A lot of people in flats own two machines: a robot for the floors and a hand vacuum for the stairs, the sofa and the car. I want to sell them one: a round robot vacuum with a hand unit that lifts out with one hand and cleans by itself. Plan on 150,000 a year. It has to leave the factory for $115 or less, labour included, station not included.

It must get under furniture with 130 mm of clearance. The body can be up to 390 mm across, not counting soft bristles. Keep the whole thing under 4 kg and the hand unit under 1.3 kg. It should do at least 0.25 m/s, get over 15 mm door sills, find its way in the dark, cope with carpet and pet hair, and never go down the stairs. It should feel a chair leg at the front or either side at 5 N or less. In the hand I want 25 kPa with the inlet closed and 15 minutes at full power. The bin carries 150 g of dust. Stay at 14.4 V like our other cordless products, with a full charge in 5 hours.

It has to work with the station we already sell. That has two sprung pins under the robot's front, 72 mm apart and 127 mm ahead of its centre, giving 16 V and 2 A. It draws dust with about 3 kPa from the rear rim, 8 to 25 mm above the floor, 29° to the robot's right of straight back. IEC 60335-2-2 applies, and any laser must be class 1. We're an ordinary appliance maker: our own assembly lines, moulding shop and toolroom, with regular suppliers for machining, presswork, castings, springs, rubber, foam, motors, cells and electronics.

---

**What the brief loads**

The budget is 3.4 kg, or 33 N: about 15 N on each drive wheel and 3 N on a caster. The hard cases are a 15 mm sill, a blocked inlet in the hand, and a heavy unit that comes out.

**1. One fan and one pack for both jobs**

A robot with its own fan and pack, carrying a complete hand vacuum, needs a second motor (155 g) and pack (395 g). That makes 3.95 kg before their housings, and buys two of the dearest items twice. The price aim settles it: fan, filters, bin and pack all sit in the hand unit, and the chassis has none.

**2. The unit lies across the rear**

Its barrel is 84 mm in diameter and 209 mm long. Upright, it breaks the 130 mm height. Lengthwise from the rear rim, it runs into the brush roller's well. Crosswise, 40 mm behind the centre, it ends below the 97 mm deck. The pack lies behind it, in the foot of the handle.

This puts weight behind the axle. Two steel bars, 60 x 20 x 20 mm and 0.18 kg each, sit 115 mm ahead of it: 0.36 x 115 = 41 kg mm. The centre of mass is estimated 12 mm ahead of the axle (3.4 x 12 = 41 kg mm), so without the bars nothing would hold the caster down.

A sprung bolt holds the unit. The button's wedge draws it 4 mm, and a sprung plunger starts the lift by pushing up the grip side. Six sprung contacts join the electrics.

**3. An air joint that parts upward**

The inlet, 46 x 15 mm, faces forward and 20° down. Lifting the unit therefore opens the joint at once instead of dragging its rubber lip.

- The impeller is 36 mm across at 90,000 rpm, a tip speed of 170 m/s. With the inlet closed the air thins to about 1.05 kg/m³ on average; times speed squared that is 30 kPa, so 25 kPa needs 83 % of the ideal, more than small fans usually reach.
- Air turns round the bore into the bin, then passes mesh, a washable cone, foam and a pleated filter. A second cyclone stage would need more tools and room, so the cone catches the fine dust.
- The motor tube seats on the bulkhead from the exhaust side, so suction presses it on.

**4. Eight cells, and a charger that steps up**

Eight 18650 cells give 14.4 V x 5.2 Ah = 75 Wh, or 22 minutes at 200 W. Four would give 11. Full charge is 16.8 V, above the station's 16 V, so the main board steps up to 20 V and charges at 1.4 A. That takes 1.4 x 16.8 = 24 W plus losses, of the 32 W available.

**5. The gearbox is the wheel's arm**

A wheel fixed to the chassis loses the floor when the belly rides on a sill. Each wheel therefore hangs on a trailing arm that drops 26 mm and also houses the gears. The motor lies inside the arm's pivot.

- Speed: 4,700 rpm through 56:1 gives 83 rpm; on a 69 mm tyre that is 0.30 m/s.
- Torque: 4 W at 4,700 rpm is 8.1 mN m; x 56 x 0.73 efficiency = 0.33 N m, with 0.6 at peak.
- Sill: 15 N x 28.5 mm lever = 0.43 N m, within the peak.
- Bearing: the wheel's overhang puts about 27 N on an 8 x 8 mm bush, and the teeth up to 17 N more at peak torque: 44 / 64 = 0.7 MPa.
- Spring: 11 N x 31 / 52.5 mm = 6.5 N at the wheel. The rest of the weight passes through a strut almost over the axle.

A switch reports full drop. The bumper's lower edge is at 21.5 mm and the belly slopes at 22°, so the nose slides up a sill. The sill then meets the caster's fork, which reaches down to 7 mm ahead of its roller and has a steep front 3.5 mm high. Past that, the 11 mm radius roller still has a 7 mm step.

**6. A roller that floats and can be cleared**

The roller module pivots 2.5° down and 6° up, so it follows carpet. A 12 W motor through 9.2:1 gives 1,200 rpm and 0.08 N m. Its first gear is the wheels' own, so one tool makes three per robot. A comb swings into the bristles on reversal. The guard unclips and the roller comes out for hair.

**7. Feeling and seeing the room**

Optical sensing alone can miss thin or dark legs, so a bumper covers the front half. It slides 4 mm and swings 1.25° about a front peg. Two leaf springs return it, and a knock from one side trips that side's switch.

Four downward sensors watch for stairs. The front pair looks 147 mm ahead of the centre of mass, half a second at full speed.

A camera alone would keep the height at 97 mm but fails in the dark. A turning class 1 laser core costs 18 mm more, which the brief allows. Its head runs at 300 rpm on a 5:1 belt and one thin bearing. Power crosses by coils, so no slip ring wears.

**8. Other drives**

- Side brush: bought 40:1 gearmotor, 180 rpm, 0.04 N m against bristle drag.
- Scanner: 0.004 N m against bearing and belt friction.
- Fan: 0.018 N m rated.

The bristle and friction torques are still to be measured.

**Making it at 150,000 a year**

- Housings, covers, gears: injection moulded, usually with 0.5° draft and walls near 2 mm. Bumper and shell sides are 2.5 mm.
- Chassis, handle and motor tube: PC-ABS V0, near pack and power electronics. Bin and barrel: clear PC.
- Gears: acetal against PA6, from wire-cut cavities, gated off the teeth.
- Tyres, roller fins, brush arms: TPE moulded over their cores.
- Leaf springs and charging pads: progressive dies.
- Steel bars: sawn and drilled, with no casting tool.
- Bin and inlet flaps, port gasket, key mats: compression moulded; felt, foam and sheet rubber: die-cut.
- Bought: motors, pack, laser core, sensors, pleated filters, bearings, pins, screws, connectors.
- Coil springs: wound to our drawings.

**Wiring**

Harnesses plug in round the main board's edge, with slack at the arms and the roller. Bottom cover and roller module have their own sockets. A loop under the deck lets the keys be plugged in with the shell lifted.

**Assembly and service**

1. Build wheel, caster, roller and scanner modules; grease the gears before closing them.
2. Fit caster, wheel modules, side drive, switches, springs, sensors and steel bars to the chassis.
3. Fit main board and scanner; plug the harnesses.
4. Lay in bolt, plunger and button; close the top shell from below.
5. Slide on the bumper and screw on its retainer.
6. Plug in and fit the roller module, then the bottom cover with 18 screws; snap on the side brush.
7. Build the hand unit, connect the fan in the open handle, close it and seat the unit.

The owner removes guard, roller, side brush, bin and filters without tools.

**Check against the brief**

- 130 mm clearance: met, 115 mm. 390 mm body: met, 350 mm.
- 4 kg: estimated 3.4 kg, to be tested. Hand unit 1.3 kg: estimated 1.1 kg, to be tested.
- 0.25 m/s: met, 0.30 m/s.
- 15 mm sill: to be tested. Torque suffices; grip on a square edge is open: a smooth tyre would need a friction coefficient of 28.5 / 19.5 = 1.5, so the tread blocks must hook it. The caster fork's steep front needs a ramp; if tyres or caster still stick, they must grow.
- One-handed lift-out, dark rooms, carpet, hair, stairs: to be tested.
- 5 N touch: estimated 2 to 3 N, to be tested.
- 25 kPa: not shown, and doubtful. The motor supplier's closed-inlet curve must prove it before release, or the impeller must be wider or faster.
- 15 minutes: met, 22, or 18 with a fifth lost.
- 150 g of dust: to be tested. In about 0.25 litre round the mesh it needs 0.6 g/cm³; grit fits, fluff fills the bin first. The buyer must say which dust counts; for fluff the bin must grow.
- 14.4 V: met. 5 hours: 5.2 / 1.4 = 3.7 h plus the final taper, about 4 h, to be tested.
- Station: pads 72 mm apart and 127 mm ahead, rear port 9 to 24 mm up and 29° to the right, met; emptying to be tested.
- IEC 60335-2-2 and laser class: to be tested. The supplier must also certify the front sensor's two line lasers as class 1.
- $115: not costed; parts and labour must be priced before tools are ordered. The shared fan and pack, shared gears, one arm cover for both sides and single cyclone stage serve it.

Trade-offs I accept: 0.36 kg of steel does no other work. The release button needs an estimated 20 N. Not accepted, but open: only seal friction keeps bin and filter cap from untwisting. Their twist locks need a detent, which isn't in the model yet. I do accept that the roller has no speed sensor, so jams show only as motor current.

design.py (build123d, millimetres) builds the pieces and their assembly, and ends with product, the parts list, where each made piece names the folder of its shop programs. Its other words: bodies: what moves as one, the first standing still; joins: how the copies of a body hold; joints: a tree, each at 0 in the pose drawn; stops: copies that meet at the end of a range; couples: gears, screws, belts and cables; followers: pushed along until they touch; rolls: how it runs on the floor; springs: their two ends; cables: drawn only; order: each copy with the way it comes from, and how far; show: about six seconds of the product at work; along: threaded on before the wire is fixed; bends: pressed aside as the other moves; limbs: a latch, tab or flap that bends as part of its piece; yearly: how many are made in a year; spec: the ratings, loads, sizes and flows of such a product; turn: leaves its place by turning; drives: what moves each axis; tools: tool points with their payload. Part 1 of 4:

FILE: design.py
"""Round robot vacuum cleaner with a lift-out hand unit. Front toward -y, the robot's left toward +x."""

import functools
import math

from build123d import *


# ---------------------------------------------------------------- Sizes

DRAFT = 0.5
WALL, SIDE_WALL = 2, 2.5  # the walls that take knocks are thicker
RIB = 1.5
LEAD_IN = 0.4
SIDES = (1, -1)  # left, right

# Thread-forming screws: diameter, pilot hole, clearance hole, boss
SCREW, PILOT, CLEAR, BOSS = 2.6, 2.05, 2.9, 5.6
SMALL_SCREW, SMALL_PILOT, SMALL_CLEAR, SMALL_BOSS = 2.2, 1.75, 2.5, 4.8

# Body
BUMPER_R, REAR_R, TOP_Z, TOP_ROUND = 175, 173.5, 97, 15
BUMPER_Z, BUMPER_END_Y, BUMPER_LIP_R = 21.5, -9.5, 159
BUMPER_TRAVEL, BUMPER_SWING, BUMPER_PIVOT = 4, 1.25, (0, -165.3)  # the swing moves its ends 3.4 sideways
REAR_Y, REAR_Z, REAR_CORNER = -3, 24.3, 168.9
SKIRT_R, LEDGE_Z, DECK_R = 166, 94.8, 154.5  # the wall behind the bumper, centred on the pressed bumper
FLOOR_UNDER, FLOOR_Z = 26, 28.4
TOWERS, TOWER_Z = [(112, -90), (-98, -72), (146, 56), (-146, 56), (112, 94), (-122, 90)], 84
LEDGE_BOSSES = [(4, 146), (62, 112)]

# Underside
BELLY_Z, BELLY_R, BELLY_SLOPE, COVER_FRONT_R = 9.5, 143, 22.3, 168
COVER_SCREWS = [  # x, y, height of the head's seat
    (72.5, -130, 16), (-72.5, -130, 16), (0, -102.5, 13), (132, -72, 19), (-132, -72, 20), (159.5, 2, 21), (-159.5, 2, 21),
    (-106, 1.5, 13), (-47.5, 1.5, 13), (36, 1.5, 13), (96.5, 1.5, 13), (122, 65, 15), (-122, 65, 15), (-49.5, 85, 13),
    (117, 113, 22), (-117, 113, 22), (57.5, 152.5, 22), (-57.5, 152.5, 22)]
SEAT = 1.6  # plastic under a sunk screw head
ROLLER_OPENING = [(-88, -22.5, 2), (101, -22.5, 2), (101, -94.4, 3), (-78, -94.4, 3), (-88, -84.4, 3)]
BIN_OPENING = [(-105, 17, 7), (105.5, 17, 7), (105.5, 60, 8), (-50, 60, 8), (-58, 54, 9), (-105, 54, 7)]
WHEEL_OPENING = [(112.8, -43, 1.5), (145, -43, 3), (151, -39.5, 3), (151, 20, 3), (139.5, 20, 3), (139.5, 42.5, 2), (112.8, 42.5, 2)]
LABEL, LABEL_Z, LABEL_T = [(-43, 65, 5), (108, 65, 5), (108, 92, 5), (97, 102.5, 5), (-43, 102.5, 5)], 9.95, 0.25
PAD_X, PAD_Y, PAD_W, PAD_L, PAD_Z, PAD_T, PAD_TAB, PAD_TAB_H = 36, -127, 21.5, 23, 11, 0.4, 6, 6
CLIFFS = [(47.5, -153.5, 17), (-47.5, -153.5, -17), (155.4, -43, 75), (-155.4, -43, -75)]  # x, y, turn
CLIFF_L, CLIFF_W, CLIFF_Z, CLIFF_SEAT_Z, CLIFF_BOARD_Z, CLIFF_PEG = 21, 9, 18, 21.7, 22.8, 12
LENS_X, LENS_D, LENS_SEAT = 4.4, 5.6, 1.2
CARPET_AT, CARPET_Z = (60.5, -137), 17.5
DUCT_X, DUCT_W, DUCT_Z, DUCT_TOP, DUCT_END, DUCT_TURN = -81, 34, 6.5, 25.7, 167.5, 29
SILL_Y = (54.8, 57.4)  # under the lower edge of the bin's flap

# Bumper fittings
RETAINER_Z, RETAINER_TOP, RETAINER_R, BUMPER_BOSS_Z = 24, 25.8, 169.7, 31
RETAINER_SCREWS = (9.4, -9.4, 35.2, -35.2, 61.3, -56.3, 83, -83)  # degrees from the front, toward the left
TONGUE_AT, PEG_D, SKID_TURN, LUG_TURN = (68, -151.5), 4, 65, 75
PUSHER_X, PUSHER_Y = 45, -152
WINDOW_W, WINDOW_Z, WINDOW_TOP = 54, 31.3, 68.8
BEZEL_W, BEZEL_TOP, BEZEL_Y, BEZEL_BACK, PANE_Y, PANE_T = 41, 64.5, -166.7, -150, -165.4, 1.5
BEZEL_SCREWS, SENSOR_FEET = [(30, 31.3), (-30, 31.3)], [(15, -142), (-15, -142)]
SIDE_TURN, SIDE_W, SIDE_Z, SIDE_TOP, SIDE_FOOT, SIDE_PEG = -75, 26, 35.5, 66.5, (-157.5, -24.5), (-157.5, -16.5)
LEAF_T, LEAF_W, LEAF_Z, LEAF_BEND, LEAF_ARM, LEAF_ROOT, LEAF_R = 0.35, 8, 42, 20, 40, 15, 1.4
LEAF_AT, LEAF_TURN, LEAF_HOLE, LEAF_FOOT = (80, -137.7), 43, (8.5, 6), 10
SWITCH_L, SWITCH_W, SWITCH_T, SWITCH_PEGS, PLUNGER, SWITCH_SCREW = 20, 10, 6.4, 9.5, 5, 12.9  # subminiature switch

# Wheels
AXLE_Y, WHEEL_R, TYRE_X, TYRE_W, TREAD_BLOCKS, RIM_R = 6, 34.5, 113.5, 22, 16, 29.5
STAGES = [(0.5, 12, 48), (0.6, 13, 50), (0.7, 12, 44)]  # module, pinion, wheel
SHIFT, BACKLASH = 0.3, 0.06
ARM_TILT, ARM_DROP, SLEEVE_DRAFT = 11, 31, 0.7
ARM_X, ARM_SEAM, ARM_OUT, ARM_WALL, SLEEVE_R = 136.5, 144.5, 149.5, 1.6, 14
HOUSING_X, HOUSING_OUT, HOUSING_FEET, FOOT_T = 110.5, 136.3, [(117, -68), (117, 50), (130, 50)], 2.4
STOP_R, STOP_TURN, STOP_D, HORN_R, HORN_TURN, HOOK_D, SPRING_X, ANCHOR_TURN = 22, 100, 5, 33, 105, 5, 144.6, 65
HORN_W, HORN_X, RIDE_Y, RIDE_Z, HOUSING_PEGS, DOWEL_D = 5.8, 141, 9, 71.7, [(117, -62.8), (123.5, 50)], 2.4
FOOT_PLAY = 0.5  # each way along the slots in a housing's front foot
FIRST_X, SECOND_X, FIRST_W, FIRST_L, SECOND_W, SECOND_L, OUTPUT_W = 140.6, 138.4, 2.5, 7.1, 5.3, 9.3, 4.6
SHAFT_D, SHAFT_END, HEX_AF, HEX_END, HUB_SEAT = 8, 127.8, 6.2, 119, 117.2
PIN_END, LID_PIN_END, PRESS = 149, 90.4, 0.02  # outer ends of the gear pins, and how tight pins and shafts sit

# Stock motor frames: diameter and length of the can, pilot, shaft, and thread, distance and depth of the two tapped holes
MOTORS = {370: (24.4, 30.8, 6.4, 2, 3, 17, 3), 385: (27.7, 38, 10, 2.3, 2.5, 16, 3), 300: (24.4, 12.3, 6.2, 2, 2, 16, 2.6)}

# Caster
CASTER_Y, TRAIL, CASTER_R, CASTER_W, CASTER_WELL, CASTER_AXLE, STEM_D, STEM_TOP = -139, 8, 11, 18, 39, 2.5, 7, 38.3

# Roller module
ROLLER_Y, ROLLER_Z, ROLLER_R, ROLLER_X0, ROLLER_X1, CORE_R, CHEVRON = -67, 19.4, 19.6, -69.5, 76, 8.5, 50
FLOAT_AT, FLOAT, DROOP = (-14, 36), 6, 2.5  # it rides on its bristles, and can rise and sink by these angles
LUG_XS, LUG_Y, LUG_Z = (-30, 36), -97.5, 15.1
TUNNEL_X0, TUNNEL_X1, TUNNEL_Z, TUNNEL_TOP, TUNNEL_HALF, TUNNEL_WALL = -78, 77.3, 11, 43, 21, 1.8
PLATE_X, GEAR_X, LID_X, MOTOR_X = 79.6, 81.7, 89, 77.8
IDLER_TEETH, ROLLER_TEETH, IDLER_TURN, FIRST_TURN, MOTOR_TURN = 40, 30, 88, 0, 45
LID_SCREWS = [(-78.3, 27), (-49.5, 24), (-56, 57.5)]
PORT_X0, PORT_X1, PORT_Z0, PORT_Z1, PORT_LEAN = -20, 26, 28.5, 43.5, 20  # the air joint to the hand unit
PORT_GAP, PORT_TILT, GASKET_H, GASKET_LIP = 3.75, 1.5, 4.9, 0.95
COMB_AT, COMB_SWING = (-83.5, 37.5), 30
WELL, WELL_TOP, WELL_ROOF = (-89, 102, -94, -8), 52.4, 54.8
PIVOT_RIBS, PIVOT_D = (-84, 84), 6
GUARD = [(-86, -24, 2), (99, -24, 3), (99, -91.7, 4), (-76, -91.7, 3), (-86, -81.7, 3)]
GUARD_Z, GUARD_WALL, MOUTH, THUMB_AT = 5.5, 1.8, (-70, 76.5, -82.6, -51.4), (3, -38.8)
GUARD_LATCHES, GUARD_HOOKS, FELTS, FELT_Y, FELT_T = (-45, 51), (-54, 5.5, 66), (-61, 67), -44, 2
GUARD_RIB, GUARD_RIB_GAP = 1, 0.1  # under the tunnel's walls
GUARD_STOPS, GUARD_STOP_H, GUARD_STOP_PLAY = (-62, -30, 36, 68), 2, 0.15  # inside the tunnel's rear wall

# Side brush
BRUSH_AT, BRUSH_TURN, BRUSH_Z, BRUSH_ARM, BRUSH_REACH, BRUSH_SWEEP = (-112.5, -96.5), 225, 10.3, 26, 66, 27
BRUSH_MOTOR_AT, BRUSH_EARS = (-101, -108), [(-122.5, -84.5), (-86.5, -113)]

# Scanner
SCANNER_Y, CAP_R, CAP_Z, CAP_TOP, POST_TURN, POST_R, HEAD_R, HEAD_TOP, HEAD_TURN = -63, 35, 109, 115, -8, 31.8, 28, 108.3, -52.5
SCANNER_POSTS, SCANNER_Z, SCANNER_MOTOR_AT = [(-32, -32), (26, -30), (-36, -76), (36, -76)], 74, (-46, -52)
BEARING_Z, PLATTER_TOP, BELT_Z, BELT_D, PLATTER_PITCH, PULLEY_PITCH, HEAD_POSTS = 78, 87.6, 81.5, 1.5, 25, 5, 21

# Deck
TOOL_RECESS = [  # wider at the tool's spigot, and with a notch for a finger
    (62, -136, 3), (62, -83.5, 3), (44, -83.5, 6), (14, -106, 8), (-26, -106, 3), (-26, -94, 5), (-52, -94, 5), (-52, -106, 3), (-76, -106, 3), (-76, -118, 4), (-58, -136, 5)]
TOOL_Z, TOOL_AT, TOOL_L, TOOL_W, TOOL_SPIGOT, TOOL_NECK, TOOL_FLANGE = 77.5, (57.5, -110), 131, 25, 8, 44, 1.8
DECK_RIBS = [(-70, -105), (-46, -93), (46, -82.5), (-88, -125), (88, -45)]  # x, and the y where each starts
CROSS_RIBS = [(-149, 88, -24), (-88, 88, -13), (-146, -46, -44), (46, 116, -44), (-125, -53, -88), (63, 112, -90)]  # two ends and y
KEYS_AT, GRIP_KEYS_AT, KEY_PITCH, KEY_W, KEY_DEPTH = (88, -65), (67, 119), 16, 16, 7.4
TACT_H, KEY_PLAY = 2.5, 0.2  # a PTS810 switch's height, and the free travel over it
BOARD_Z, BOARD_T, BOARD = 60, 1.6, [(-80, -83, 2), (80, -83, 2), (80, -126, 2), (68, -138, 2), (-68, -138, 2), (-80, -126, 2)]
BOARD_POSTS = [(75, -112), (-75, -112), (30, -133), (-30, -133), (60, -88), (-60, -88)]
SOCKET_Z = BOARD_Z + BOARD_T + 2.5
SOCKETS = {  # the mouth's place on the main board's edge, and the way that it faces
    "left wheel": (48, -83, 90), "keys": (26, -83, 90), "roller": (14, -83, 90), "scanner": (0, -83, 90), "scanner motor": (-25, -83, 90), "right wheel": (-48, -83, 90), "wall": (-72, -83, 90),
    "bay": (80, -97, 0), "speaker": (80, -121, 0), "side brush": (-80, -102, 180), "front sensor": (0, -138, 270), "left bump": (17, -138, 270), "right bump": (-17, -138, 270),
    "left cliffs": (44, -138, 270), "right cliffs": (-44, -138, 270), "carpet": (56, -138, 270), "pads": (-56, -138, 270)}
RADIO_AT, KEY_SOCKET, CLIFF_LEADS = (-29, -117), -14, 8.2
KEY_LOOP, KEY_LEAD_Z = (48, 62, -14), 85.8  # slack for plugging the keys with the top shell lifted: x of its two legs, y of its turn
FLOOR_SOCKET, FLOOR_WAYS, ROLLER_SOCKET, PANEL_W, PANEL_H, PLUG_H = (58, -124), 10, (50, -14.5), 7, 8.6, 7.9  # panel sockets for what is fitted from below
WEIGHT_X, WEIGHT_Y, WEIGHT_L, WEIGHT_W, WEIGHT_HOLES = 39, -109, 60, 20, (-17, 17)
SPEAKER_AT, ANTENNA_AT = (96, -110), (-76, -50)

# Hand unit and its bay
UNIT_Y, UNIT_Z, BARREL_R, CUP_R, BAY_R = 40, 53.5, 39.8, 41.9, 43
CUP_X0, CUP_X1, CAP_X0, CAP_X1, SPIGOT, BULKHEAD_X, LUG_D, TWIST = -104, -40, 48, 105, 10, 30, 3, 12
BAY_X0, BAY_X1, GRIP_LEDGE, PACK_LEDGE = -105.2, 106.2, 50, 34
HANDLE = (-102, 82, 82.3)  # its two ends and its front
HANDLE_R, HANDLE_SEAM, HANDLE_TOP, GRIP_Z, TUB_Z, LOOP = 171, 76, 96, 56.5, 35, (-12, 52, 100, 139)
HANDLE_SCREWS = [(-93.5, 91), (-55, 149), (10, 154), (46, 150), (53, 91)]
SPINE_Y, EARS, EAR_W, EAR_T, EAR_SEAT, VENT_X0, VENT_X1 = 91, (-4, 42.8), 9.8, 6, 2.4, 33.5, 46
UPPER_EAR_Z, UPPER_EAR_TOP, GUIDE_YS, GUIDE_PLAY, CONTACT_L = 72.8, 75.9, (112, 127), 0.3, 26
UNIT_BOARD_AT, UNIT_BOARD_W, UNIT_BOARD_L, UNIT_BOARD_Z, UNIT_BOARD_SCREWS = (67, 119.5), 22, 48, 63.5, [(-7, -20), (7, 20)]
UNIT_SOCKETS = {"pack": (3, -18.5), "contacts": (0, -3.5), "keys": (-3.5, 20), "fan": (5.5, 12.5)}  # on the unit board
PACK_SOCKET = (SPINE_Y, 83.6)  # XT30
FLAP_T, FLAP_STUDS, FLAP_Z, FLAP_SWING = 0.8, (-12, 3, 18), 50.5, 22  # the inlet's flap
SEAL_CORD, SEAL_GROOVE, FILTER_GASKET, FILTER_CRUSH = 1.5, 1.05, 3, 1  # the groove squeezes the cord by 18 %, just more than the mouldings stray
RELEASE_AT, RELEASE_L, RELEASE_W, RELEASE_TOP, ISLAND_TOP, RELEASE_TRAVEL = (20, 119.5), 48, 26, 95, 91.2, 4
LATCH_NOSE, LATCH_TAIL, SLOPE_Y, LATCH_W, LATCH_H, HOOK_Z = 97.9, 121, 112, 12, 6, 68
LIP_Y, LIP_L, LIP_W, LIP_LAP, LIP_PLAY, HOOK_PLAY = 119, 6, 3.4, 1.3, 0.2, 0.35  # lips over the latch's tail, and the room over it and under its nose
EJECTOR_AT, EJECTOR_TRAVEL, CONTACT_POSTS, CONTACT_Z = (66, 93), 6, (0, 40), 43
TUBE_R, TUBE_X0, TUBE_X1, GRILLE_X, BULKHEAD_SCREWS = 25, -36, 54, -24, 33
MESH_X, MESH_L = -61, 31
FOAM_D, FOAM_T, FOAM_RING = 43, 8, 1.3
BIN_FLAP_T, BIN_DOOR_T, BIN_HINGE = 1.2, 3.2, 3  # the bin flap's frame and hinge, its thick tongue, and the hinge's length
GROMMET_AT = (34.2, UNIT_Y + 24.6, UNIT_Z + 9)
CLIP_L, CLIP_W, CLIP_R = 9, 5, 25.9  # hooks of the cyclone
CELL_PITCH, PACK_AT = 18.6, (-52.6, 110.4, 66)  # eight 18650 cells
PACK_END = PACK_AT[0] + 34.7


def polar(radius, degrees, about=(0, 0)):
    return (about[0] + radius * math.cos(math.radians(degrees)), about[1] + radius * math.sin(math.radians(degrees)))


def rim(radius, degrees):
    """A place on the rim, by its angle from the front."""
    return polar(radius, degrees - 90)


def swung(at, side):
    """Where a place on the bumper goes when that side is knocked."""
    run = (at[0] - BUMPER_PIVOT[0], at[1] - BUMPER_PIVOT[1])
    return polar(math.hypot(*run), math.degrees(math.atan2(run[1], run[0])) + side * BUMPER_SWING, BUMPER_PIVOT)


def centres(module, *teeth):
    return module * sum(teeth) / 2


# Places in the y-z plane: the wheel arm's four shafts, its stop and spring, and the roller's gear train
ARM_L = sum(centres(*stage) for stage in STAGES)
AXLE = (AXLE_Y, WHEEL_R)
PIVOT = polar(ARM_L, 180 - ARM_TILT, AXLE)
FIRST_AT = polar(centres(*STAGES[0]), -ARM_TILT, PIVOT)
SECOND_AT = polar(centres(*STAGES[1]), -ARM_TILT, FIRST_AT)
ARM_SCREWS = [polar(8.3, 180 - ARM_TILT, PIVOT), *(polar(20.2, 180 - ARM_TILT + 61 * s, AXLE) for s in SIDES)]
STOP_AT, HORN_AT, ANCHOR_AT = polar(STOP_R, STOP_TURN, PIVOT), polar(HORN_R, HORN_TURN, PIVOT), polar(WHEEL_R + 4, ANCHOR_TURN, AXLE)
HOOK_END = SPRING_X + 3.6
HORN_DROPPED = polar(HORN_R, HORN_TURN - ARM_DROP, PIVOT)
DROP_SWITCH = (HORN_DROPPED[0] + HORN_W / 2 - 2 + PLUNGER + SWITCH_W / 2, HORN_DROPPED[1])
DROP_CLAMP = (DROP_SWITCH[0] + 2, DROP_SWITCH[1] - SWITCH_SCREW)
ROLLER_AT = (ROLLER_Y, ROLLER_Z)
IDLER_AT = polar(centres(STAGES[1][0], IDLER_TEETH, ROLLER_TEETH), IDLER_TURN, ROLLER_AT)
ROLLER_FIRST_AT = polar(centres(STAGES[1][0], IDLER_TEETH, STAGES[1][1]), FIRST_TURN, IDLER_AT)
ROLLER_MOTOR_AT = polar(centres(*STAGES[0]), MOTOR_TURN, ROLLER_FIRST_AT)
UNIT_AT = (UNIT_Y, UNIT_Z)
CASTER_AT = (CASTER_Y - TRAIL, CASTER_R)

# ---------------------------------------------------------------- Sketches and features

PLANES = {"Z": (Plane.XY, 1), "X": (Plane.YZ, 1), "Y": (Plane.XZ, -1)}  # sketches are in x-y, y-z and x-z


def outline(points):
    """A polygon; a third number rounds that corner."""
    with BuildSketch() as sketch:
        Polygon(*(p[:2] for p in points), align=None)
        for p in points:
            if len(p) > 2 and p[2] > 0:
                fillet(sketch.vertices().sort_by_distance((*p[:2], 0))[0], p[2])
    return sketch.face()


def rect(x0, x1, y0, y1, radius=0):
    with BuildSketch() as sketch, Locations(((x0 + x1) / 2, (y0 + y1) / 2)):
        if radius:
            RectangleRounded(abs(x1 - x0), abs(y1 - y0), radius)
        else:
            Rectangle(abs(x1 - x0), abs(y1 - y0))
    return sketch.face()


def patch(at, length, width, radius=0):
    return rect(at[0] - length / 2, at[0] + length / 2, at[1] - width / 2, at[1] + width / 2, radius)


def discs(diameter, places):
    with BuildSketch() as sketch, Locations(*(p[:2] for p in places)):
        Circle(diameter / 2)
    return sketch.faces()


def disc(diameter, at=(0, 0)):
    return discs(diameter, [at])[0]


def hexagon(across):
    with BuildSketch() as sketch:
        RegularPolygon(across / 2, 6, major_radius=False)
    return sketch.face()


def hull(*circles):
    """The band round circles (x, y, radius)."""
    outermost = [max(circles, key=lambda c: Vector(c[:2]).dot(Vector(polar(1, a + 0.3))) + c[2]) for a in range(360)]
    ring = [c for c, before in zip(outermost, outermost[-1:] + outermost) if c != before]
    turns = [math.degrees(math.atan2(b[1] - a[1], b[0] - a[0]) - math.acos((a[2] - b[2]) / math.dist(a[:2], b[:2]))) for a, b in zip(ring, ring[1:] + ring)]
    with BuildSketch() as sketch:
        with BuildLine():
            for c, after, start, end in zip(ring, ring[1:] + ring, turns[-1:] + turns, turns):
                ThreePointArc(*(polar(c[2], start + (end - start) % 360 * t, c) for t in (0, 0.5, 1)))
                Line(polar(c[2], end, c), polar(after[2], end, after))
        make_face()
    return sketch.face()


def arc_slot(radius, start, end, width, about=(0, 0)):
    with BuildSketch() as sketch:
        SlotArc(Edge.make_three_point_arc(*(polar(radius, a, about) for a in (start, (start + end) / 2, end))), width)
    return sketch.face()


def grown(face, by):
    """An outline moved outward, or inward if negative."""
    with BuildSketch() as sketch:
        add(face)
        if by:
            offset(amount=by, kind=Kind.INTERSECTION)
    return sketch.face()


def both_sides(points):
    return [[(s * p[0], *p[1:]) for p in points] for s in SIDES]


def d_shaft(frame, tight=0):
    """The end of a motor's shaft, with a flat 0.5 deep."""
    d = MOTORS[frame][3]
    return disc(d - tight) & rect(-d, d / 2 - 0.5, -d, d)


def gear(module, teeth, shift):
    """Involute teeth, 20 degrees, one of them on +x."""
    pressure = math.radians(20)
    pitch = module * teeth / 2
    base, tip, root = pitch * math.cos(pressure), pitch + module * (1 + shift), pitch - module * (1.25 - shift)
    involute = lambda angle: math.tan(angle) - angle
    half = lambda r: math.degrees((math.pi / 2 + 2 * shift * math.tan(pressure) - BACKLASH / module) / teeth + involute(pressure) - involute(math.acos(base / max(r, base))))
    low, edges = max(base, root), []
    for k in range(teeth):
        at = lambda r, side, k=k: polar(r, 360 * k / teeth + side * half(r))
        for side in SIDES:
            edges.append(Edge.make_three_point_arc(at(low, side), at((low + tip) / 2, side), at(tip, side)))
            if low > root:
                edges.append(Edge.make_line(at(root, side), at(low, side)))
        edges += [Edge.make_line(at(tip, -1), at(tip, 1)), Edge.make_line(at(root, 1), at(root, -1, k + 1))]
    return Face(Wire.combine(edges)[0])


def prism(sketch, start, end, taper=DRAFT, on="Z", blend=0):
    """A sketch drawn along an axis from start to end, narrowing by its draft; blend rounds the far edge."""
    plane, sign = PLANES[on]
    base, way, solids = plane.offset(sign * start), plane.z_dir * sign * (end - start), []
    for face in [f for item in (sketch if isinstance(sketch, list) else [sketch]) for f in item.faces()]:
        solid = Solid.extrude(base * face, way)
        if taper:
            solid = solid.draft([f for f in solid.faces() if abs(f.normal_at().dot(plane.z_dir)) < 0.5], Plane(base.origin, z_dir=way), taper)
        if blend:
            solid = solid.fillet(blend, solid.faces().sort_by(Axis((0, 0, 0), way))[-1].edges())
        solids.append(solid)
    return solids[0] if len(solids) == 1 else solids


def pad(*args, **words):
    add(prism(*args, **words))


def pocket(*args, **words):
    add(prism(*args, **words), mode=Mode.SUBTRACT)


def trim(*args, **words):
    add(prism(*args, **words), mode=Mode.INTERSECT)


def spun(profile, at=(0, 0), on="Z"):
    """A profile of (radius, height) turned about an axis."""
    with BuildPart() as part:
        with BuildSketch(Plane.XZ):
            add(outline(profile))
        revolve(axis=Axis.Z)
    return part.solid().moved(PLANES[on][0].location * Pos(*at))


def lean(depth, taper=DRAFT):
    return depth * math.tan(math.radians(taper))


def bosses(places, root, tip, small=False, depth=8, on="Z"):
    """Bosses for thread-forming screws, which enter at the tip."""
    way = math.copysign(1, tip - root)
    pad(discs(SMALL_BOSS if small else BOSS, places), root, tip, on=on)
    pocket(discs(SMALL_PILOT if small else PILOT, places), tip, tip - way * depth, on=on)


def lead_in(diameter, places, mouth, way, on="Z", size=LEAD_IN):
    """Chamfers the mouths of round seats that run this way along the axis."""
    pocket(discs(diameter + 2 * size, places), mouth, mouth + way * (size + 0.1), 45, on)


def nose(diameter, at, end, way, on="Z", size=LEAD_IN):
    """Chamfers the end of a spigot that points this way."""
    r = diameter / 2
    add(spun([(r - size - 0.1, end + way * 0.1), (r + 0.2, end + way * 0.1), (r + 0.2, end - way * (size + 0.2))][::way], at, on), mode=Mode.SUBTRACT)


def dowels(places, root, tip):
    """Upright locating pegs with a lead-in."""
    pad(discs(DOWEL_D, places), root, tip, blend=0.6)


def along_x(x, at, way=1, turn=0):
    """Stands a piece's z along +x or -x, through a place in the y-z plane."""
    return Pos(x, *at) * Rot(turn, 0, 0) * Plane.YZ.location * Rot(0 if way > 0 else 180, 0, 0)


def mirrored(piece):
    with BuildPart() as part:
        add(mirror(piece, Plane.YZ, mode=Mode.PRIVATE))
    return part.part


# ---------------------------------------------------------------- Body


def belly(inset):
    """The underside's skin, or with an inset the room behind it."""
    rise, z = math.tan(math.radians(BELLY_SLOPE)), BELLY_Z + inset
    knee = BELLY_R - lean(inset, BELLY_SLOPE / 2)
    slant = lambda taper: inset * math.tan(math.radians(45 - taper / 2))
    with BuildPart() as part:
        add(spun([(0, z), (knee, z, 25 - inset), (180 + inset, z + (180 + inset - knee) * rise), (180 + inset, 34 + inset), (0, 34 + inset)]))
        # Channel of the emptying duct
        channel = prism(grown(rect(DUCT_X - 34, DUCT_X + 32, 40, 200), -slant(25)), 26 + inset, DUCT_Z + inset, 25, blend=4 - inset)
        add(channel & prism(disc(2 * (REAR_R + 1 - 1.5 * inset)), 30, 0))
        # Rear grip recess, the dish of the side brush, the lands of the charging pads and the frame round the bin
        pocket(grown(rect(-51, 51, 104.5, 200, 13), slant(45)), 9 + inset, 16.7 + inset, 45, blend=4 + inset)
        add(spun([(0, 8), (42 + slant(63), 8), (42 + slant(63), 8.5 + inset), (27 + slant(63), 16.2 + inset, 12 + inset), (0, 16.2 + inset)], (-104, -90)), mode=Mode.SUBTRACT)
        pocket([grown(patch((s * PAD_X, PAD_Y - 10), 32, 62, 4), slant(45)) for s in SIDES], 9 + inset, PAD_Z + 0.4 + inset, 45)
        pocket(grown(outline(BIN_OPENING), 3.6 + slant(25)), 6 + inset, 11.2 + inset, 25)
        pocket(grown(rect(-105, 105, 6, 30, 9), slant(68)), 9.2 + inset, 12.4 + inset, 68)
    return part.part


def cliff_places():
    return [Pos(x, y) * Rot(0, 0, turn) for x, y, turn in CLIFFS]


def duct_place():
    """The emptying port in the rear rim: y points out through it."""
    return Rot(0, 0, DUCT_TURN) * Pos(0, DUCT_END)


def flap_seat():
    """The cone on which the emptying duct meets the bin's flap, and squeezes it by 0.4."""
    return prism(disc(2 * (CUP_R + 0.8), UNIT_AT), CUP_X1, CUP_X0, on="X")


def make_bottom_cover():
    skin = belly(0)
    within = lambda solids: [piece for solid in solids for piece in (solid & half).solids()]
    half = belly(WALL / 2)
    with BuildPart() as part:
        add(skin)
        front = disc(2 * COVER_FRONT_R) & rect(-200, 200, -200, 10)
        rear = disc(2 * REAR_R) & outline([(-160, -14), (160, -14), (185, 17), (185, 200), (-185, 200), (-185, 17)])
        trim(front + rear, REAR_Z, 0)
        add(belly(WALL), mode=Mode.SUBTRACT)
        pocket(discs(11, [rim(RETAINER_R - 1.5, a) for a in RETAINER_SCREWS[:2]]), 10, 30, 2)
        # Collars round the caster, the cliff sensors and the carpet sensor, and walls beside the wheels
        add(within([prism(disc(CASTER_WELL + 3.4, (0, CASTER_Y)), 8, FLOOR_UNDER - 0.3), prism(disc(16.4, CARPET_AT), 8, CARPET_Z + 5)]))
        add(within(prism([place * patch((0, 0), CLIFF_L + 2.6, CLIFF_W + 2.6, 3.3) for place in cliff_places()], 10, CLIFF_SEAT_Z)))
        wall = [(111.3, -36), (113.5, -36), (113.5, 41.8), (138.8, 41.8), (138.8, 24), (141.1, 24), (141.1, 44.1), (111.3, 44.1)]
        add(within(prism([outline(side) for side in both_sides(wall)], 8, FLOOR_UNDER - 0.3)))
        # Screw wells
        add(within([prism(disc(9.4, (x, y)), 6, z + SEAT) for x, y, z in COVER_SCREWS]))
        add([prism(disc(6.4, (x, y)), 5, z) for x, y, z in COVER_SCREWS], mode=Mode.SUBTRACT)
        pocket(discs(CLEAR, COVER_SCREWS), 30, 10)
        # Openings
        pocket([outline(ROLLER_OPENING), outline(BIN_OPENING), *(outline(side) for side in both_sides(WHEEL_OPENING))], 5, 30)
        pocket(disc(CASTER_WELL, (0, CASTER_Y)), 8, 30)
        pocket(patch((0, BUMPER_PIVOT[1] + 6), 15, 8), 30, RETAINER_Z - 0.4)
        pocket(disc(24.5, BRUSH_AT), 10, 30)
        pocket([place * patch((0, 0), CLIFF_L, CLIFF_W, 2) for place in cliff_places()], CLIFF_SEAT_Z, 10)
        add(spun([(0, 9), (7.4, 9), (6.6, CARPET_Z - 2), (4.6, CARPET_Z - 1.4), (4.6, CARPET_Z + 1), (0, CARPET_Z + 1)], CARPET_AT), mode=Mode.SUBTRACT)
        pocket(disc(12, CARPET_AT), CARPET_Z + 5, CARPET_Z)
        pocket(duct_place() * rect(-19.5, 19.5, 0, 12), 30, DUCT_Z + WALL + 0.5, 2)
        # Plinths and slots of the charging pads
        pad([patch((s * PAD_X, PAD_Y), PAD_W + 5, PAD_L + 5.5, 4) for s in SIDES], PAD_Z + 1, PAD_Z, 10)
        slots = [(s * PAD_X + e * (PAD_W / 2 + 0.1), PAD_Y) for s in SIDES for e in SIDES]
        pocket([patch(at, 1.2, PAD_TAB + 0.6) for at in slots], 10, 16, 0)
        # Ribs that locate the emptying duct for welding
        pad([patch((DUCT_X + s * (DUCT_W / 2 + 0.7), 100), 1.2, 40) for s in SIDES], DUCT_Z + 1, DUCT_Z + WALL + 2.5)
        # Sill that closes the duct's mouth under the bin's flap
        add(prism(rect(DUCT_X - DUCT_W / 2, DUCT_X + DUCT_W / 2, *SILL_Y), BELLY_Z + 1.5, 17) & (half - flap_seat()))
        # Seat of the label, and finger room behind the guard's latches
        pocket(grown(outline(LABEL), 0.3), 9, LABEL_Z)
        pocket(rect(-57, 64, -26, -16.5, 2), 9, BELLY_Z + 0.5)
        # Posts that close the roller housing's pivot slots
        pad([patch((x, FLOAT_AT[0]), 2.4, PIVOT_D) for x in PIVOT_RIBS], BELLY_Z + 1, FLOAT_AT[1] - PIVOT_D / 2 - 0.1)
        pad([patch((x, FLOAT_AT[0]), 7, 1.4) for x in PIVOT_RIBS], BELLY_Z + 1, 24)
    return part.part


def bay(out):
    """The room of the hand unit's barrel, or with a wall's thickness its outside."""
    return prism(hull((*UNIT_AT, BAY_R + out), (UNIT_Y, UNIT_Z + 100, BAY_R + out + 1.2)), -120, 120, 0, "X") & bay_ends(out)


def bay_ends(out):
    return prism(rect(BAY_X0 - out - lean(100), BAY_X1 + out + lean(100), -20, 220), 110, 5)


def rear_plan(inset=0):
    """What lies behind the bumper's ends, with a chamfer beside each."""
    return grown(outline([(-REAR_CORNER, REAR_Y), (REAR_CORNER, REAR_Y), (185, 17), (185, 200), (-185, 200), (-185, 17)]), -inset)


def floor_outline(play=0):
    return (disc(2 * (SKIRT_R + 2 * play), (0, BUMPER_TRAVEL)) & rect(-200, 200, -200, 5)) + (disc(2 * (REAR_R - SIDE_WALL - 0.3)) & rear_plan(WALL + 0.3))


def leaf_places():
    """The right spring is the left one turned over."""
    place = Pos(*LEAF_AT, LEAF_Z) * Rot(0, 0, LEAF_TURN)
    return [place, Pos(-LEAF_AT[0], LEAF_AT[1], LEAF_Z) * Rot(0, 0, -LEAF_TURN) * Rot(0, 180, 0)]


def leaf_seats():
    """Where each leaf spring's foot lies on its boss."""
    foot = LEAF_W / 2 + LEAF_R
    return [(place * Pos(*LEAF_HOLE, -foot - depth)).position for place, depth in zip(leaf_places(), (LEAF_T, 0))]


def leaf_keys():
    """Two pegs take each spring's moment: one behind its bend, one before the end of its root."""
    pegs = [(leaf_places()[0] * Pos(x, y)).position for x, y in ((0.3, LEAF_T + 1.55), (LEAF_ROOT - 2, -1.55))]
    return [(s * peg.X, peg.Y) for s in SIDES for peg in pegs]


def panel_outline(ways, by=0):
    """The body of a panel socket with two rows of contacts at 2 mm."""
    return patch((0, 0), ways + 4 + 2 * by, PANEL_W + 2 * by, 0.8)


def floor_socket_places():
    return [Pos(s * FLOOR_SOCKET[0], FLOOR_SOCKET[1], FLOOR_Z) for s in SIDES]


def bumper_switch_places():
    return [Pos(s * PUSHER_X, PUSHER_Y + PLUNGER + SWITCH_W / 2, FLOOR_Z) for s in SIDES]


def bumper_switch_clamps():
    return [(s * (PUSHER_X + SWITCH_SCREW), PUSHER_Y + PLUNGER + SWITCH_W / 2 + 2) for s in SIDES]


def weight_posts():
    return [(s * WEIGHT_X + x, WEIGHT_Y) for s in SIDES for x in WEIGHT_HOLES]


def make_counterweight():
    with BuildPart() as part:
        pad(patch((0, 0), WEIGHT_L, WEIGHT_W) - discs(6, [(x, 0) for x in WEIGHT_HOLES]), 0, WEIGHT_W, 0)
    return part.part

def make_chassis():
    x0, x1, y0, y1 = WELL
    roof, wall = WELL_ROOF, WELL_ROOF - WELL_TOP
    with BuildPart() as part:
        swept = discs(6.4, [swung(rim(RETAINER_R, a), math.copysign(1, a)) for a in RETAINER_SCREWS if abs(a) > 60])
        # Three lugs on the floor's edge take a knock on the bumper, from the front or from either side
        inside = BUMPER_R - SIDE_WALL - 0.12
        lugs = [disc(2 * inside, swung((0, 0), s)) & Rot(0, 0, s * LUG_TURN) * rect(-5, 5, -180, -150) for s in SIDES]
        pad(floor_outline() + [rect(-5, 5, BUMPER_TRAVEL - inside, -150, 2.5), *lugs] - swept, FLOOR_UNDER, FLOOR_Z, 1)
        # Trough with two saddles under the hand unit, open where the bin shows and where the emptying duct meets it
        add(bay(WALL) & prism(rect(-150, 150, -20, 100), 0, FLOOR_Z, 0))
        add(bay(0), mode=Mode.SUBTRACT)
        saddle = (disc(2 * BAY_R + 1, UNIT_AT) - disc(2 * CUP_R, UNIT_AT)) & rect(-20, 100, 0, FLOOR_Z - 0.5)
        add([prism(saddle, x - 1.5, x + 1.5, 0, "X") for x in (CUP_X1 - 9, CAP_X0 + 9)])
        pocket(rect(BAY_X0 - 5, BAY_X1 + 5, 12, 66), 5, 17.6, 2)
        pocket(rect(BAY_X0 + 1, BAY_X1 - 1, 12.1, 65.9, 2), 5, 30, 2)
        pocket(patch((DUCT_X, 67), DUCT_W + 3, 18), 5, 30)
        # Well of the roller module, open over its motor and gears
        pad(rect(x0 - wall, x1 + wall, y0 - wall, y1 + wall, 4), FLOOR_Z, roof)
        pocket(rect(*WELL, 2), FLOOR_UNDER - 1, WELL_TOP)
        pocket(rect(PORT_X0 - 6, PORT_X1 + 6, -12, 10), 15, PORT_Z1 + 6)
        pocket(outline([(32, -60), (74, -60), (74, -86), (97, -86), (97, -62), (108, -62), (108, -31), (97, -31), (97, -21.5), (32, -21.5)]), 60, FLOOR_Z + 1.5)
        pad([rect(x - 1.35, x + 1.35, -21, y1 + 1) for x in PIVOT_RIBS], WELL_TOP + 1, 30)
        for x in PIVOT_RIBS:
            pocket(hull((*FLOAT_AT, PIVOT_D / 2 + 0.12), (FLOAT_AT[0], 20, PIVOT_D / 2 + 0.4)), x - 3, x + 3, 0, "X")
        # Wheel openings
        opening = [(112.8, -43, 2), (135.5, -43, 2), (135.5, -53, 2), (150.6, -53, 2), (150.6, 26, 2), (137.5, 26, 2), (137.5, 42.5, 2), (112.8, 42.5, 2)]
        pocket([outline(side) for side in both_sides(opening)], FLOOR_Z, FLOOR_UNDER)
        # Rear rim and floor ribs
        pad((disc(2 * 170.4) - disc(2 * 169)) & rect(-200, 200, 8, 200), FLOOR_Z, FLOOR_Z + 3.5)
        pad([rect(x - 0.6, x + 0.6, 86, math.sqrt(169.5**2 - x * x)) for x in (-95, -70, -45, -20, 48, 84)], FLOOR_Z, FLOOR_Z + 3.5)
        pad([rect(-s * 115, -s * 160, 74.4, 75.6) & disc(2 * 169.5) for s in SIDES], FLOOR_Z, FLOOR_Z + 3.5)
        # Walls that cradle the counterweights and tie the caster's socket to the well, and ribs before and beside the wheels
        front = WEIGHT_Y - WEIGHT_W / 2 - 1.1
        ends = [s * WEIGHT_X + e * (WEIGHT_L / 2 + 1.1) for s in SIDES for e in SIDES]
        pad([patch((0, front), 2 * FLOOR_SOCKET[0] - FLOOR_WAYS - 8, RIB), *(rect(x - RIB / 2, x + RIB / 2, front, y0 - 1) for x in ends)], FLOOR_Z, FLOOR_Z + WEIGHT_W - 2)
        pad(rect(-RIB / 2, RIB / 2, front, CASTER_Y + STEM_D / 2 + 1), FLOOR_Z, STEM_TOP - 1.5)
        pad([rect(x, math.copysign(139, x), -77.2, -77.2 + RIB) for x in (x0 - 1, x1 + 1)], FLOOR_Z, FLOOR_Z + 14)
        pad([patch((s * 152, 21), RIB, 60) for s in SIDES], FLOOR_Z, FLOOR_Z + 14)
        # Bosses for the bottom cover
        add([prism(disc(BOSS, (x, y)), FLOOR_UNDER + 1, z + SEAT) for x, y, z in COVER_SCREWS])
        pad(discs(BOSS, [p for p in COVER_SCREWS if p[2] > 18]), FLOOR_Z, FLOOR_Z + 3)
        add([prism(disc(PILOT, (x, y)), z + SEAT, FLOOR_Z + 3.2) for x, y, z in COVER_SCREWS], mode=Mode.SUBTRACT)
        # Towers for the top shell
        pad(discs(11, TOWERS), FLOOR_Z, TOWER_Z)
        pocket(discs(7.8, TOWERS), FLOOR_UNDER, TOWER_Z - WALL)
        pocket(discs(CLEAR, TOWERS), TOWER_Z, TOWER_Z - WALL - 1)
        pocket(discs(CLEAR, LEDGE_BOSSES), FLOOR_Z, FLOOR_UNDER)
        # Bosses under the floor for what is screwed flat on it
        flat = [*(p for side in both_sides(HOUSING_FEET) for p in side), *BRUSH_EARS]
        pad(discs(BOSS, flat), FLOOR_UNDER, FLOOR_Z - 7)
        pocket(discs(PILOT, flat), FLOOR_Z, FLOOR_Z - 7)
        bosses([*SENSOR_FEET, SIDE_FOOT], FLOOR_Z, FLOOR_Z + 6, small=True, depth=6.5)
        # Posts for the boards, the scanner, the bay contacts, the counterweights and the leaf springs
        bosses([p for p in BOARD_POSTS if p[1] < y0], FLOOR_Z, BOARD_Z)
        pocket(discs(2.6, [p for p in BOARD_POSTS if p[1] < y0]), FLOOR_UNDER, BOARD_Z - 10)
        bosses([p for p in BOARD_POSTS if p[1] > y0], roof, BOARD_Z, depth=BOARD_Z - WELL_TOP)
        bosses(SCANNER_POSTS, roof, SCANNER_Z, depth=16)
        bosses([(x, SPINE_Y) for x in CONTACT_POSTS], FLOOR_Z, CONTACT_Z, depth=14)
        bosses(weight_posts(), FLOOR_Z, FLOOR_Z + WEIGHT_W - 0.3, depth=18)
        for seat in leaf_seats():
            bosses([(seat.X, seat.Y)], FLOOR_Z, seat.Z, small=True, depth=min(seat.Z - FLOOR_Z, 15))
        # Caster socket, side brush bore, speaker seat and panel holes
        pad(disc(STEM_D + 4.4, (0, CASTER_Y)), FLOOR_Z, STEM_TOP - 0.3)
        pad(disc(STEM_D + 4, (0, CASTER_Y)), FLOOR_UNDER, FLOOR_UNDER - 0.8)
        pocket(disc(STEM_D + 0.25, (0, CASTER_Y)), FLOOR_UNDER - 0.8, STEM_TOP)
        lead_in(STEM_D + 0.25, [(0, CASTER_Y)], FLOOR_UNDER - 0.8, 1)
        pocket(disc(14.4, BRUSH_AT), FLOOR_Z, FLOOR_UNDER)
        pad(disc(22.6, SPEAKER_AT) - disc(19.96, SPEAKER_AT), FLOOR_Z, FLOOR_Z + 3)
        pocket(disc(16.5, SPEAKER_AT), FLOOR_Z, FLOOR_UNDER)
        pocket([Pos(s * FLOOR_SOCKET[0], FLOOR_SOCKET[1]) * panel_outline(FLOOR_WAYS, 0.1) for s in SIDES], FLOOR_Z, FLOOR_UNDER)
        pocket(Pos(*ROLLER_SOCKET) * panel_outline(2, 0.1), roof, WELL_TOP)
        # Dowels for the wheel housings and the wall sensor, and the keys of the leaf springs
        dowels([p for side in both_sides(HOUSING_PEGS) for p in side], FLOOR_Z, FLOOR_Z + FOOT_T)
        dowels([SIDE_PEG], FLOOR_Z, FLOOR_Z + 9)
        pad(discs(3.2, leaf_keys()), FLOOR_Z, LEAF_Z + 3, blend=0.8)
        # Pegs: the bumper's pivot, the rests of the leaf springs that centre it, its switches, and studs that keep the cliff and carpet sensors down
        pad(disc(PEG_D, BUMPER_PIVOT), FLOOR_UNDER, RETAINER_Z - 0.2)
        stop = (leaf_places()[0] * Pos(*polar(1.85, 270 - LEAF_BEND, polar(LEAF_ARM - 10, 180 - LEAF_BEND)))).position
        pad(discs(3.6, [(s * stop.X, stop.Y) for s in SIDES]), FLOOR_Z, LEAF_Z + 1)
        bosses(bumper_switch_clamps(), FLOOR_Z, FLOOR_Z + SWITCH_T - 0.1, depth=7.8)
        pad([place * face for place in bumper_switch_places() for face in discs(2.35, [(s * SWITCH_PEGS / 2, 2) for s in SIDES])], 0, SWITCH_T - 0.4)
        pad([place * patch((0, 3), 5, 1.6) for place in cliff_places()], FLOOR_UNDER, CLIFF_BOARD_Z + 1)
        pad(patch((CARPET_AT[0] - 1.5, CARPET_AT[1] - 3.5), 3, 1.6), FLOOR_UNDER, CARPET_Z + 5)
        # Tower with the latch's guide and spring seat, stops of the release button and the ejector's guide
        x, seat = RELEASE_AT[0], LATCH_TAIL + LATCH_SPRING[2]
        tower = rect(x - 8.6, x + 8.6, 105, seat + 2.6, 2.5)
        pad(tower, FLOOR_Z, HOOK_Z + LATCH_H)
        pocket(grown(tower, -1.4), FLOOR_UNDER, HOOK_Z - WALL)
        pocket(rect(x - LATCH_W / 2 - 0.17, x + LATCH_W / 2 + 0.17, 100, seat - 2) + rect(x - 3, x + 3, 110, seat), HOOK_Z + LATCH_H, HOOK_Z)
        pocket(patch((x, SLOPE_Y + 2.5), 4, 6), HOOK_Z, HOOK_Z - WALL)
        # Two lips over windows keep the latch's tail down while the hand unit presses on its ramp
        under = HOOK_Z + LATCH_H + LIP_PLAY
        pad([patch((x + s * (LATCH_W / 2 - LIP_LAP + LIP_W / 2), LIP_Y), LIP_W, LIP_L) for s in SIDES], HOOK_Z + LATCH_H, under + RIB)
        pocket([grown(patch((x + s * (LATCH_W - LIP_LAP) / 2, LIP_Y), LIP_LAP, LIP_L), 0.4) for s in SIDES], HOOK_Z - WALL, under)
        stops = [(RELEASE_AT[0] + s * 17, RELEASE_AT[1]) for s in SIDES]
        pad(discs(9.4, stops), FLOOR_Z, 70 - RELEASE_TRAVEL + 10)
        pocket(discs(6, stops), FLOOR_UNDER, 70 - RELEASE_TRAVEL - WALL)
        pocket(discs(4.5, stops), 70 - RELEASE_TRAVEL + 10, 70 - RELEASE_TRAVEL)
        pad(disc(14.8, EJECTOR_AT) - disc(11.3, EJECTOR_AT), FLOOR_Z, GRIP_LEDGE - WALL - 0.2)
        pad(disc(3.6, EJECTOR_AT), FLOOR_Z, FLOOR_Z + 8)
    return part.part


def shell_body(inset):
    """The top shell's skin without its bay, or with an inset the room under it."""
    low, ledge, top, side = REAR_Z - inset, LEDGE_Z - inset, TOP_Z - inset, inset * SIDE_WALL / WALL
    with BuildPart() as part:
        front = spun([(0, low), (SKIRT_R - side, low), (SKIRT_R - side - lean(ledge - low), ledge, 10 - inset), (0, ledge)], (0, BUMPER_TRAVEL))
        add(front & prism(rect(-200, 200, -200, 2), 0, 100, 0))
        rear = spun([(0, low), (REAR_R - side, low), (REAR_R - side - lean(top - low), top, TOP_ROUND - inset), (0, top)])
        add(rear & prism(rear_plan(inset), 20, 100))
        pad(disc(2 * (DECK_R - inset)), ledge - 1, top, 5)
    return part.part


def shell_hollows(out):
    """The bay with its ledges and the tool recess, or with a wall's thickness their outside."""
    with BuildPart() as part:
        pad(rect(-130, 84.5 + out, UNIT_Y, 200), 105, GRIP_LEDGE - out)
        pad(rect(-130, -8.5 + out, UNIT_Y, 200), 105, PACK_LEDGE - out)
        pad(hull((*UNIT_AT, BAY_R + out), (UNIT_Y, UNIT_Z + 100, BAY_R + out + 1.2)), -120, 120, 0, "X")
        add(bay_ends(out), mode=Mode.INTERSECT)
        pocket(grown(patch(RELEASE_AT, 61, 36, 7), -out), 30, ISLAND_TOP - out, blend=2.5 - out)
        pad(grown(outline(TOOL_RECESS), out), 100, TOOL_Z - out, 1)
    return part.part


def key_screws(keys):
    return [(s * (KEY_PITCH * keys / 2 + 6.5), 0) for s in SIDES]


def key_outline(keys):
    return hull(*((s * (KEY_PITCH * keys + 2 - KEY_W) / 2, 0, KEY_W / 2) for s in SIDES))


def cap_posts():
    return [polar(POST_R, POST_TURN - 90 + 120 * k, (0, SCANNER_Y)) for k in range(3)]


def make_top_shell():
    under = TOP_Z - WALL
    with BuildPart() as part:
        add(shell_body(0) - shell_hollows(0))
        add(shell_body(WALL) - shell_hollows(WALL), mode=Mode.SUBTRACT)
        pocket(floor_outline(0.2), 10, FLOOR_Z, 0)
        # Notches: air joint, front and side sensors, the bumper's pushers, skids and last bosses
        pocket(rect(PORT_X0 - 6, PORT_X1 + 6, -10, 12), 20, PORT_Z1 + 6, 1)
        pocket(patch((0, -160), WINDOW_W + 3, 14), 20, WINDOW_TOP + 2)
        pocket([patch((s * (PUSHER_X + 4.5), -154), 15, 14) for s in SIDES], 20, 48)
        pocket([rect(s * x0, s * 172, y0, y1) for s in SIDES for x0, y0, y1 in ((137, -88, -54), (158, -26, -11))], 20, BUMPER_BOSS_Z + 0.8)
        pocket(Rot(0, 0, SIDE_TURN) * patch((0, -163), SIDE_W + 1, 12), 20, SIDE_TOP + 0.5)
        # Scanner opening, with the seats of the cap's posts
        pocket(disc(2 * HEAD_R + 1.6, (0, SCANNER_Y)), TOP_Z, under)
        pocket(discs(SMALL_CLEAR, cap_posts()), TOP_Z, under)
        # Keys
        pocket(Pos(*KEYS_AT) * grown(key_outline(3), 0.15), TOP_Z, under)
        bosses([(KEYS_AT[0] + x, KEYS_AT[1]) for x, _ in key_screws(3)], under, TOP_Z - KEY_DEPTH, small=True, depth=6)
        # Bosses on the chassis
        bosses(TOWERS, under, TOWER_Z, depth=11)
        bosses(LEDGE_BOSSES, GRIP_LEDGE - WALL, FLOOR_Z, depth=18)
        # Release button, latch, contacts and ejector
        pocket(patch(RELEASE_AT, RELEASE_L + 0.5, RELEASE_W + 0.5, 5.25), ISLAND_TOP, ISLAND_TOP - WALL)
        pocket(patch((RELEASE_AT[0], 101.5), LATCH_W + 1.2, 9), 44, HOOK_Z + LATCH_H + 0.2)
        pocket(patch((RELEASE_AT[0], SPINE_Y - 0.5), CONTACT_L + 0.6, 8.6, 1), GRIP_LEDGE, GRIP_LEDGE - WALL)
        pocket(disc(8.3, EJECTOR_AT), GRIP_LEDGE, GRIP_LEDGE - WALL)
        # Ribs under the deck, and a pin that keeps the scanner's pulley on its shaft
        pad([rect(x - 0.6, x + 0.6, y, -4.5) for x, y in DECK_RIBS], under + 0.5, under - 6)
        pad([rect(x0, x1, y - 0.6, y + 0.6) for x0, x1, y in CROSS_RIBS], under + 0.5, under - 5)
        pad(disc(2.6, SCANNER_MOTOR_AT), under + 0.5, BELT_Z + 2.9)
        # Tapered ribs on the island centre the handle's loop before its contacts meet
        for s, foot in zip(SIDES, (GRIP_LEDGE, PACK_LEDGE)):
            half = (LOOP[1] - LOOP[0]) / 2 - GUIDE_PLAY
            side = [(half - 2.4, foot - 1), (half + lean(HANDLE_SEAM - foot), foot - 1), (half, HANDLE_SEAM + 1), (half - 2.4, ISLAND_TOP - 1.8)]
            profile = prism(outline([(RELEASE_AT[0] + s * x, z) for x, z in side[::s]]), LOOP[2], LOOP[3], 0, "Y")
            add([rib & profile for rib in prism([patch((RELEASE_AT[0], y), 80, 2.4) for y in GUIDE_YS], foot - 1, ISLAND_TOP)])
        # Pads that the hand unit stands on
        pad([rect(-92, -22, y - 0.8, y + 0.8) for y in (92, 130)], PACK_LEDGE, TUB_Z, 10)
    return part.part


def bumper_room(out=0):
    top = TOP_Z - WALL + out
    return spun([(0, 10), (BUMPER_R - SIDE_WALL + out + lean(BUMPER_Z - 10), 10), (BUMPER_R - SIDE_WALL + out - lean(top - BUMPER_Z), top, TOP_ROUND - WALL + out), (0, top)])


def front_window(end):
    return prism(rect(-WINDOW_W / 2 - 0.1, WINDOW_W / 2 + 0.1, WINDOW_Z - 0.1, WINDOW_TOP + 0.1, 7), -180, end, 1, "Y")


def side_hole(end):
    """It runs along x, the way that its slide draws"""
    x, y = rim(BUMPER_R - 1.5, SIDE_TURN)
    return prism(patch((y, (SIDE_Z + SIDE_TOP) / 2), SIDE_W - 1, SIDE_TOP - SIDE_Z, 4), x + 7, end, -1, "X")


def side_window():
    """The wall sensor's opening with its bevel."""
    middle, high = (SIDE_Z + SIDE_TOP) / 2, SIDE_TOP - SIDE_Z
    with BuildPart() as part:
        with BuildSketch(Plane.XZ.offset(BUMPER_R + 0.1)), Locations((0, middle - 2)):
            RectangleRounded(SIDE_W + 16, high + 20, 9)
        with BuildSketch(Plane.XZ.offset(BUMPER_R - 1.2)), Locations((0, middle)):
            RectangleRounded(SIDE_W + 1, high + 1, 4.5)
        loft()
    return part.part.moved(Rot(0, 0, SIDE_TURN)) + side_hole(-BUMPER_R)


def bumper_blank():
    with BuildPart() as part:
        add(spun([(0, BUMPER_Z), (BUMPER_R, BUMPER_Z), (BUMPER_R - lean(TOP_Z - BUMPER_Z), TOP_Z, TOP_ROUND), (0, TOP_Z)]))
        add(bumper_room(), mode=Mode.SUBTRACT)
        pocket(disc(2 * BUMPER_LIP_R), TOP_Z, TOP_Z - 3, 1)
        trim(rect(-200, 200, -200, BUMPER_END_Y), BUMPER_Z, 100)
        # Collar of the front window, and the two ribs that press on springs and switches
        inside = bumper_room(1)
        add(prism(rect(-WINDOW_W / 2 - 1.5, WINDOW_W / 2 + 1.5, WINDOW_Z - 8, WINDOW_TOP + 1.5, 8.5) & rect(-40, 40, WINDOW_Z + 7, 80), -175, -169.5, 1, "Y") & inside)
        add([solid & inside for solid in prism([rect(s * PUSHER_X - 1.2, s * PUSHER_X + 1.2, FLOOR_Z - 0.05, LEAF_Z + 4.5) for s in SIDES], -170, PUSHER_Y, on="Y")])
        # Bosses for the retainer
        lugs = [hull((*rim(RETAINER_R, a), SMALL_BOSS / 2), (*rim(RETAINER_R + 5, a), 1.2)) for a in RETAINER_SCREWS]
        add([solid & inside for solid in prism(lugs, BUMPER_BOSS_Z, RETAINER_TOP)])
        # It rides on the chassis floor on those ribs and on two skids
        skids = [hull((*rim(160.5, s * SKID_TURN), 2.5), (*rim(BUMPER_R, s * SKID_TURN), 2.51)) for s in SIDES]
        add([solid & inside for solid in prism(skids, BUMPER_BOSS_Z, FLOOR_Z + 0.05)])
        pocket(discs(SMALL_PILOT, [rim(RETAINER_R, a) for a in RETAINER_SCREWS]), RETAINER_TOP, BUMPER_BOSS_Z)
    return part.part


def make_bumper():
    with BuildPart() as part:
        add(bumper_blank())
        add([front_window(-168), side_window()], mode=Mode.SUBTRACT)
    return part.part


def make_retainer():
    outer = BUMPER_R - SIDE_WALL - 0.3
    with BuildPart() as part:
        with BuildSketch(mode=Mode.PRIVATE) as plan:
            add(disc(2 * outer) - disc(2 * 166.8))
            add((disc(2 * outer) - disc(2 * 165.5)) & rect(-TONGUE_AT[0], TONGUE_AT[0], -200, 0))  # wider where it carries the peg's load
            add([patch((s * TONGUE_AT[0], TONGUE_AT[1]), 10, 27, 3) for s in SIDES])
            add([patch((0, BUMPER_PIVOT[1] - 1), 12, 9.9, 3), *(rect(s * 156, s * 173, -24, -8, 3) for s in SIDES)])
            add(disc(2 * outer) & rect(-200, 200, -200, BUMPER_END_Y), mode=Mode.INTERSECT)
            # The tongues reach under the chassis floor; the slot guides the bumper on its peg and holds it against its springs
            add(hull(*((0, BUMPER_PIVOT[1] - run, PEG_D / 2 + 0.05) for run in (0, BUMPER_TRAVEL))), mode=Mode.SUBTRACT)
            add(discs(SMALL_CLEAR, [rim(RETAINER_R, a) for a in RETAINER_SCREWS]), mode=Mode.SUBTRACT)
            add([arc_slot(169.8, a - 90 - 4.5, a - 90 + 4.5, 2.4) for a in (18, -18, 74.5, -74.5)], mode=Mode.SUBTRACT)
        pad(plan.sketch, RETAINER_Z, RETAINER_TOP, 0)
        # Collars at both sides of each screw head, and a shallow step in the middle
        heads, band = [rim(RETAINER_R, a) for a in RETAINER_SCREWS], disc(2 * RETAINER_R + 3.6) - disc(2 * RETAINER_R - 3.6)
        pad([(disc(7.2, at) - disc(4.7, at)) & band for at in heads], RETAINER_Z, RETAINER_Z - 1.2, 0)
        pocket(rect(-10, 10, -180, BUMPER_PIVOT[1] - 3), RETAINER_Z, RETAINER_Z + 0.3, 0)
    return part.part


def make_leaf_spring():
    """The root runs along +x with its face on y = 0; the arm is bent back from it, and the foot folded under."""
    bend, foot = (0, LEAF_R + LEAF_T), LEAF_W / 2 + LEAF_R
    with BuildPart() as part:
        with BuildSketch(Plane.XY.offset(-LEAF_W / 2)):
            with BuildLine():
                arc = CenterArc(bend, LEAF_R + LEAF_T / 2, 270, -LEAF_BEND)
                PolarLine(arc @ 1, LEAF_ARM, direction=arc % 1)
                PolarLine(arc @ 0, LEAF_ROOT, 0)
            trace(line_width=LEAF_T)
        extrude(amount=LEAF_W)
        centre = (LEAF_T + LEAF_R, -LEAF_W / 2)
        pad((disc(2 * (LEAF_R + LEAF_T), centre) - disc(2 * LEAF_R, centre)) & rect(-1, centre[0], -10, centre[1]), 2, LEAF_ROOT, 0, "X")
        pad(rect(2, LEAF_ROOT, centre[0], LEAF_FOOT) - disc(SMALL_CLEAR, LEAF_HOLE), -foot, -foot - LEAF_T, 0)
    return part.part


def bezel_outline(by=0):
    return grown(outline([(-BEZEL_W / 2, FLOOR_Z + 0.3, 2.5), (BEZEL_W / 2, FLOOR_Z + 0.3, 2.5), (BEZEL_W / 2, BEZEL_TOP, 8), (-BEZEL_W / 2, BEZEL_TOP, 8)]), by)


def make_bezel():
    with BuildPart() as part:
        pad(bezel_outline(), BEZEL_BACK, BEZEL_Y, on="Y", blend=1)
        pad([hull((x, z, SMALL_BOSS / 2), (x * 0.65, z - 0.9, 1.2)) for x, z in BEZEL_SCREWS], BEZEL_BACK, BEZEL_BACK - 5.5, on="Y")
        pocket(bezel_outline(-1.3), BEZEL_BACK, PANE_Y, on="Y")
        pocket(bezel_outline(-2.3), BEZEL_Y, PANE_Y, 2, "Y")
        pocket(discs(SMALL_PILOT, BEZEL_SCREWS), BEZEL_BACK, BEZEL_BACK - 5.5, on="Y")
    return part.part


def make_pane():
    with BuildPart() as part:
        pad(bezel_outline(-1.55), PANE_Y + PANE_T, PANE_Y, 1, "Y")
    return part.part


def make_cliff_holder():
    """Opaque, with one well for the emitter and one for the receiver: only light from the floor passes between them."""
    lenses = [(s * LENS_X, 0) for s in SIDES]
    with BuildPart() as part:
        pad(patch((0, 0), CLIFF_L + 0.06, CLIFF_W + 0.06, 2.03), CLIFF_SEAT_Z, CLIFF_Z, blend=LEAD_IN)
        pad(patch((0, 0), CLIFF_L + 7, CLIFF_W + 1.6, 2), CLIFF_SEAT_Z, CLIFF_BOARD_Z, 1)
        pocket([patch((s * 5, 0), 8.8, CLIFF_W - 2.2, 1) for s in SIDES], CLIFF_BOARD_Z, CLIFF_Z + LENS_SEAT)
        pocket(discs(LENS_D, lenses), CLIFF_Z + LENS_SEAT, CLIFF_Z, 0)
        pad(discs(2.06, [(s * CLIFF_PEG, 0) for s in SIDES]), CLIFF_BOARD_Z, CLIFF_BOARD_Z + 1, blend=0.3)
    return part.part


def make_cliff_lens():
    with BuildPart() as part:
        pad(disc(LENS_D + 0.9), CLIFF_Z + LENS_SEAT, CLIFF_Z + LENS_SEAT + 0.8, 1)
        pad(disc(LENS_D + 0.06), CLIFF_Z + LENS_SEAT, CLIFF_Z, 0)
        pad(disc(LENS_D + 0.06), CLIFF_Z, CLIFF_Z - 0.9, 40, blend=1.5)
    return part.part


def make_cliff_board():
    with BuildPart() as part:
        pad(patch((0, 0), CLIFF_L + 8, CLIFF_W + 1, 1) - discs(2, [(s * CLIFF_PEG, 0) for s in SIDES]), 0, 1, 0)
    return part.part
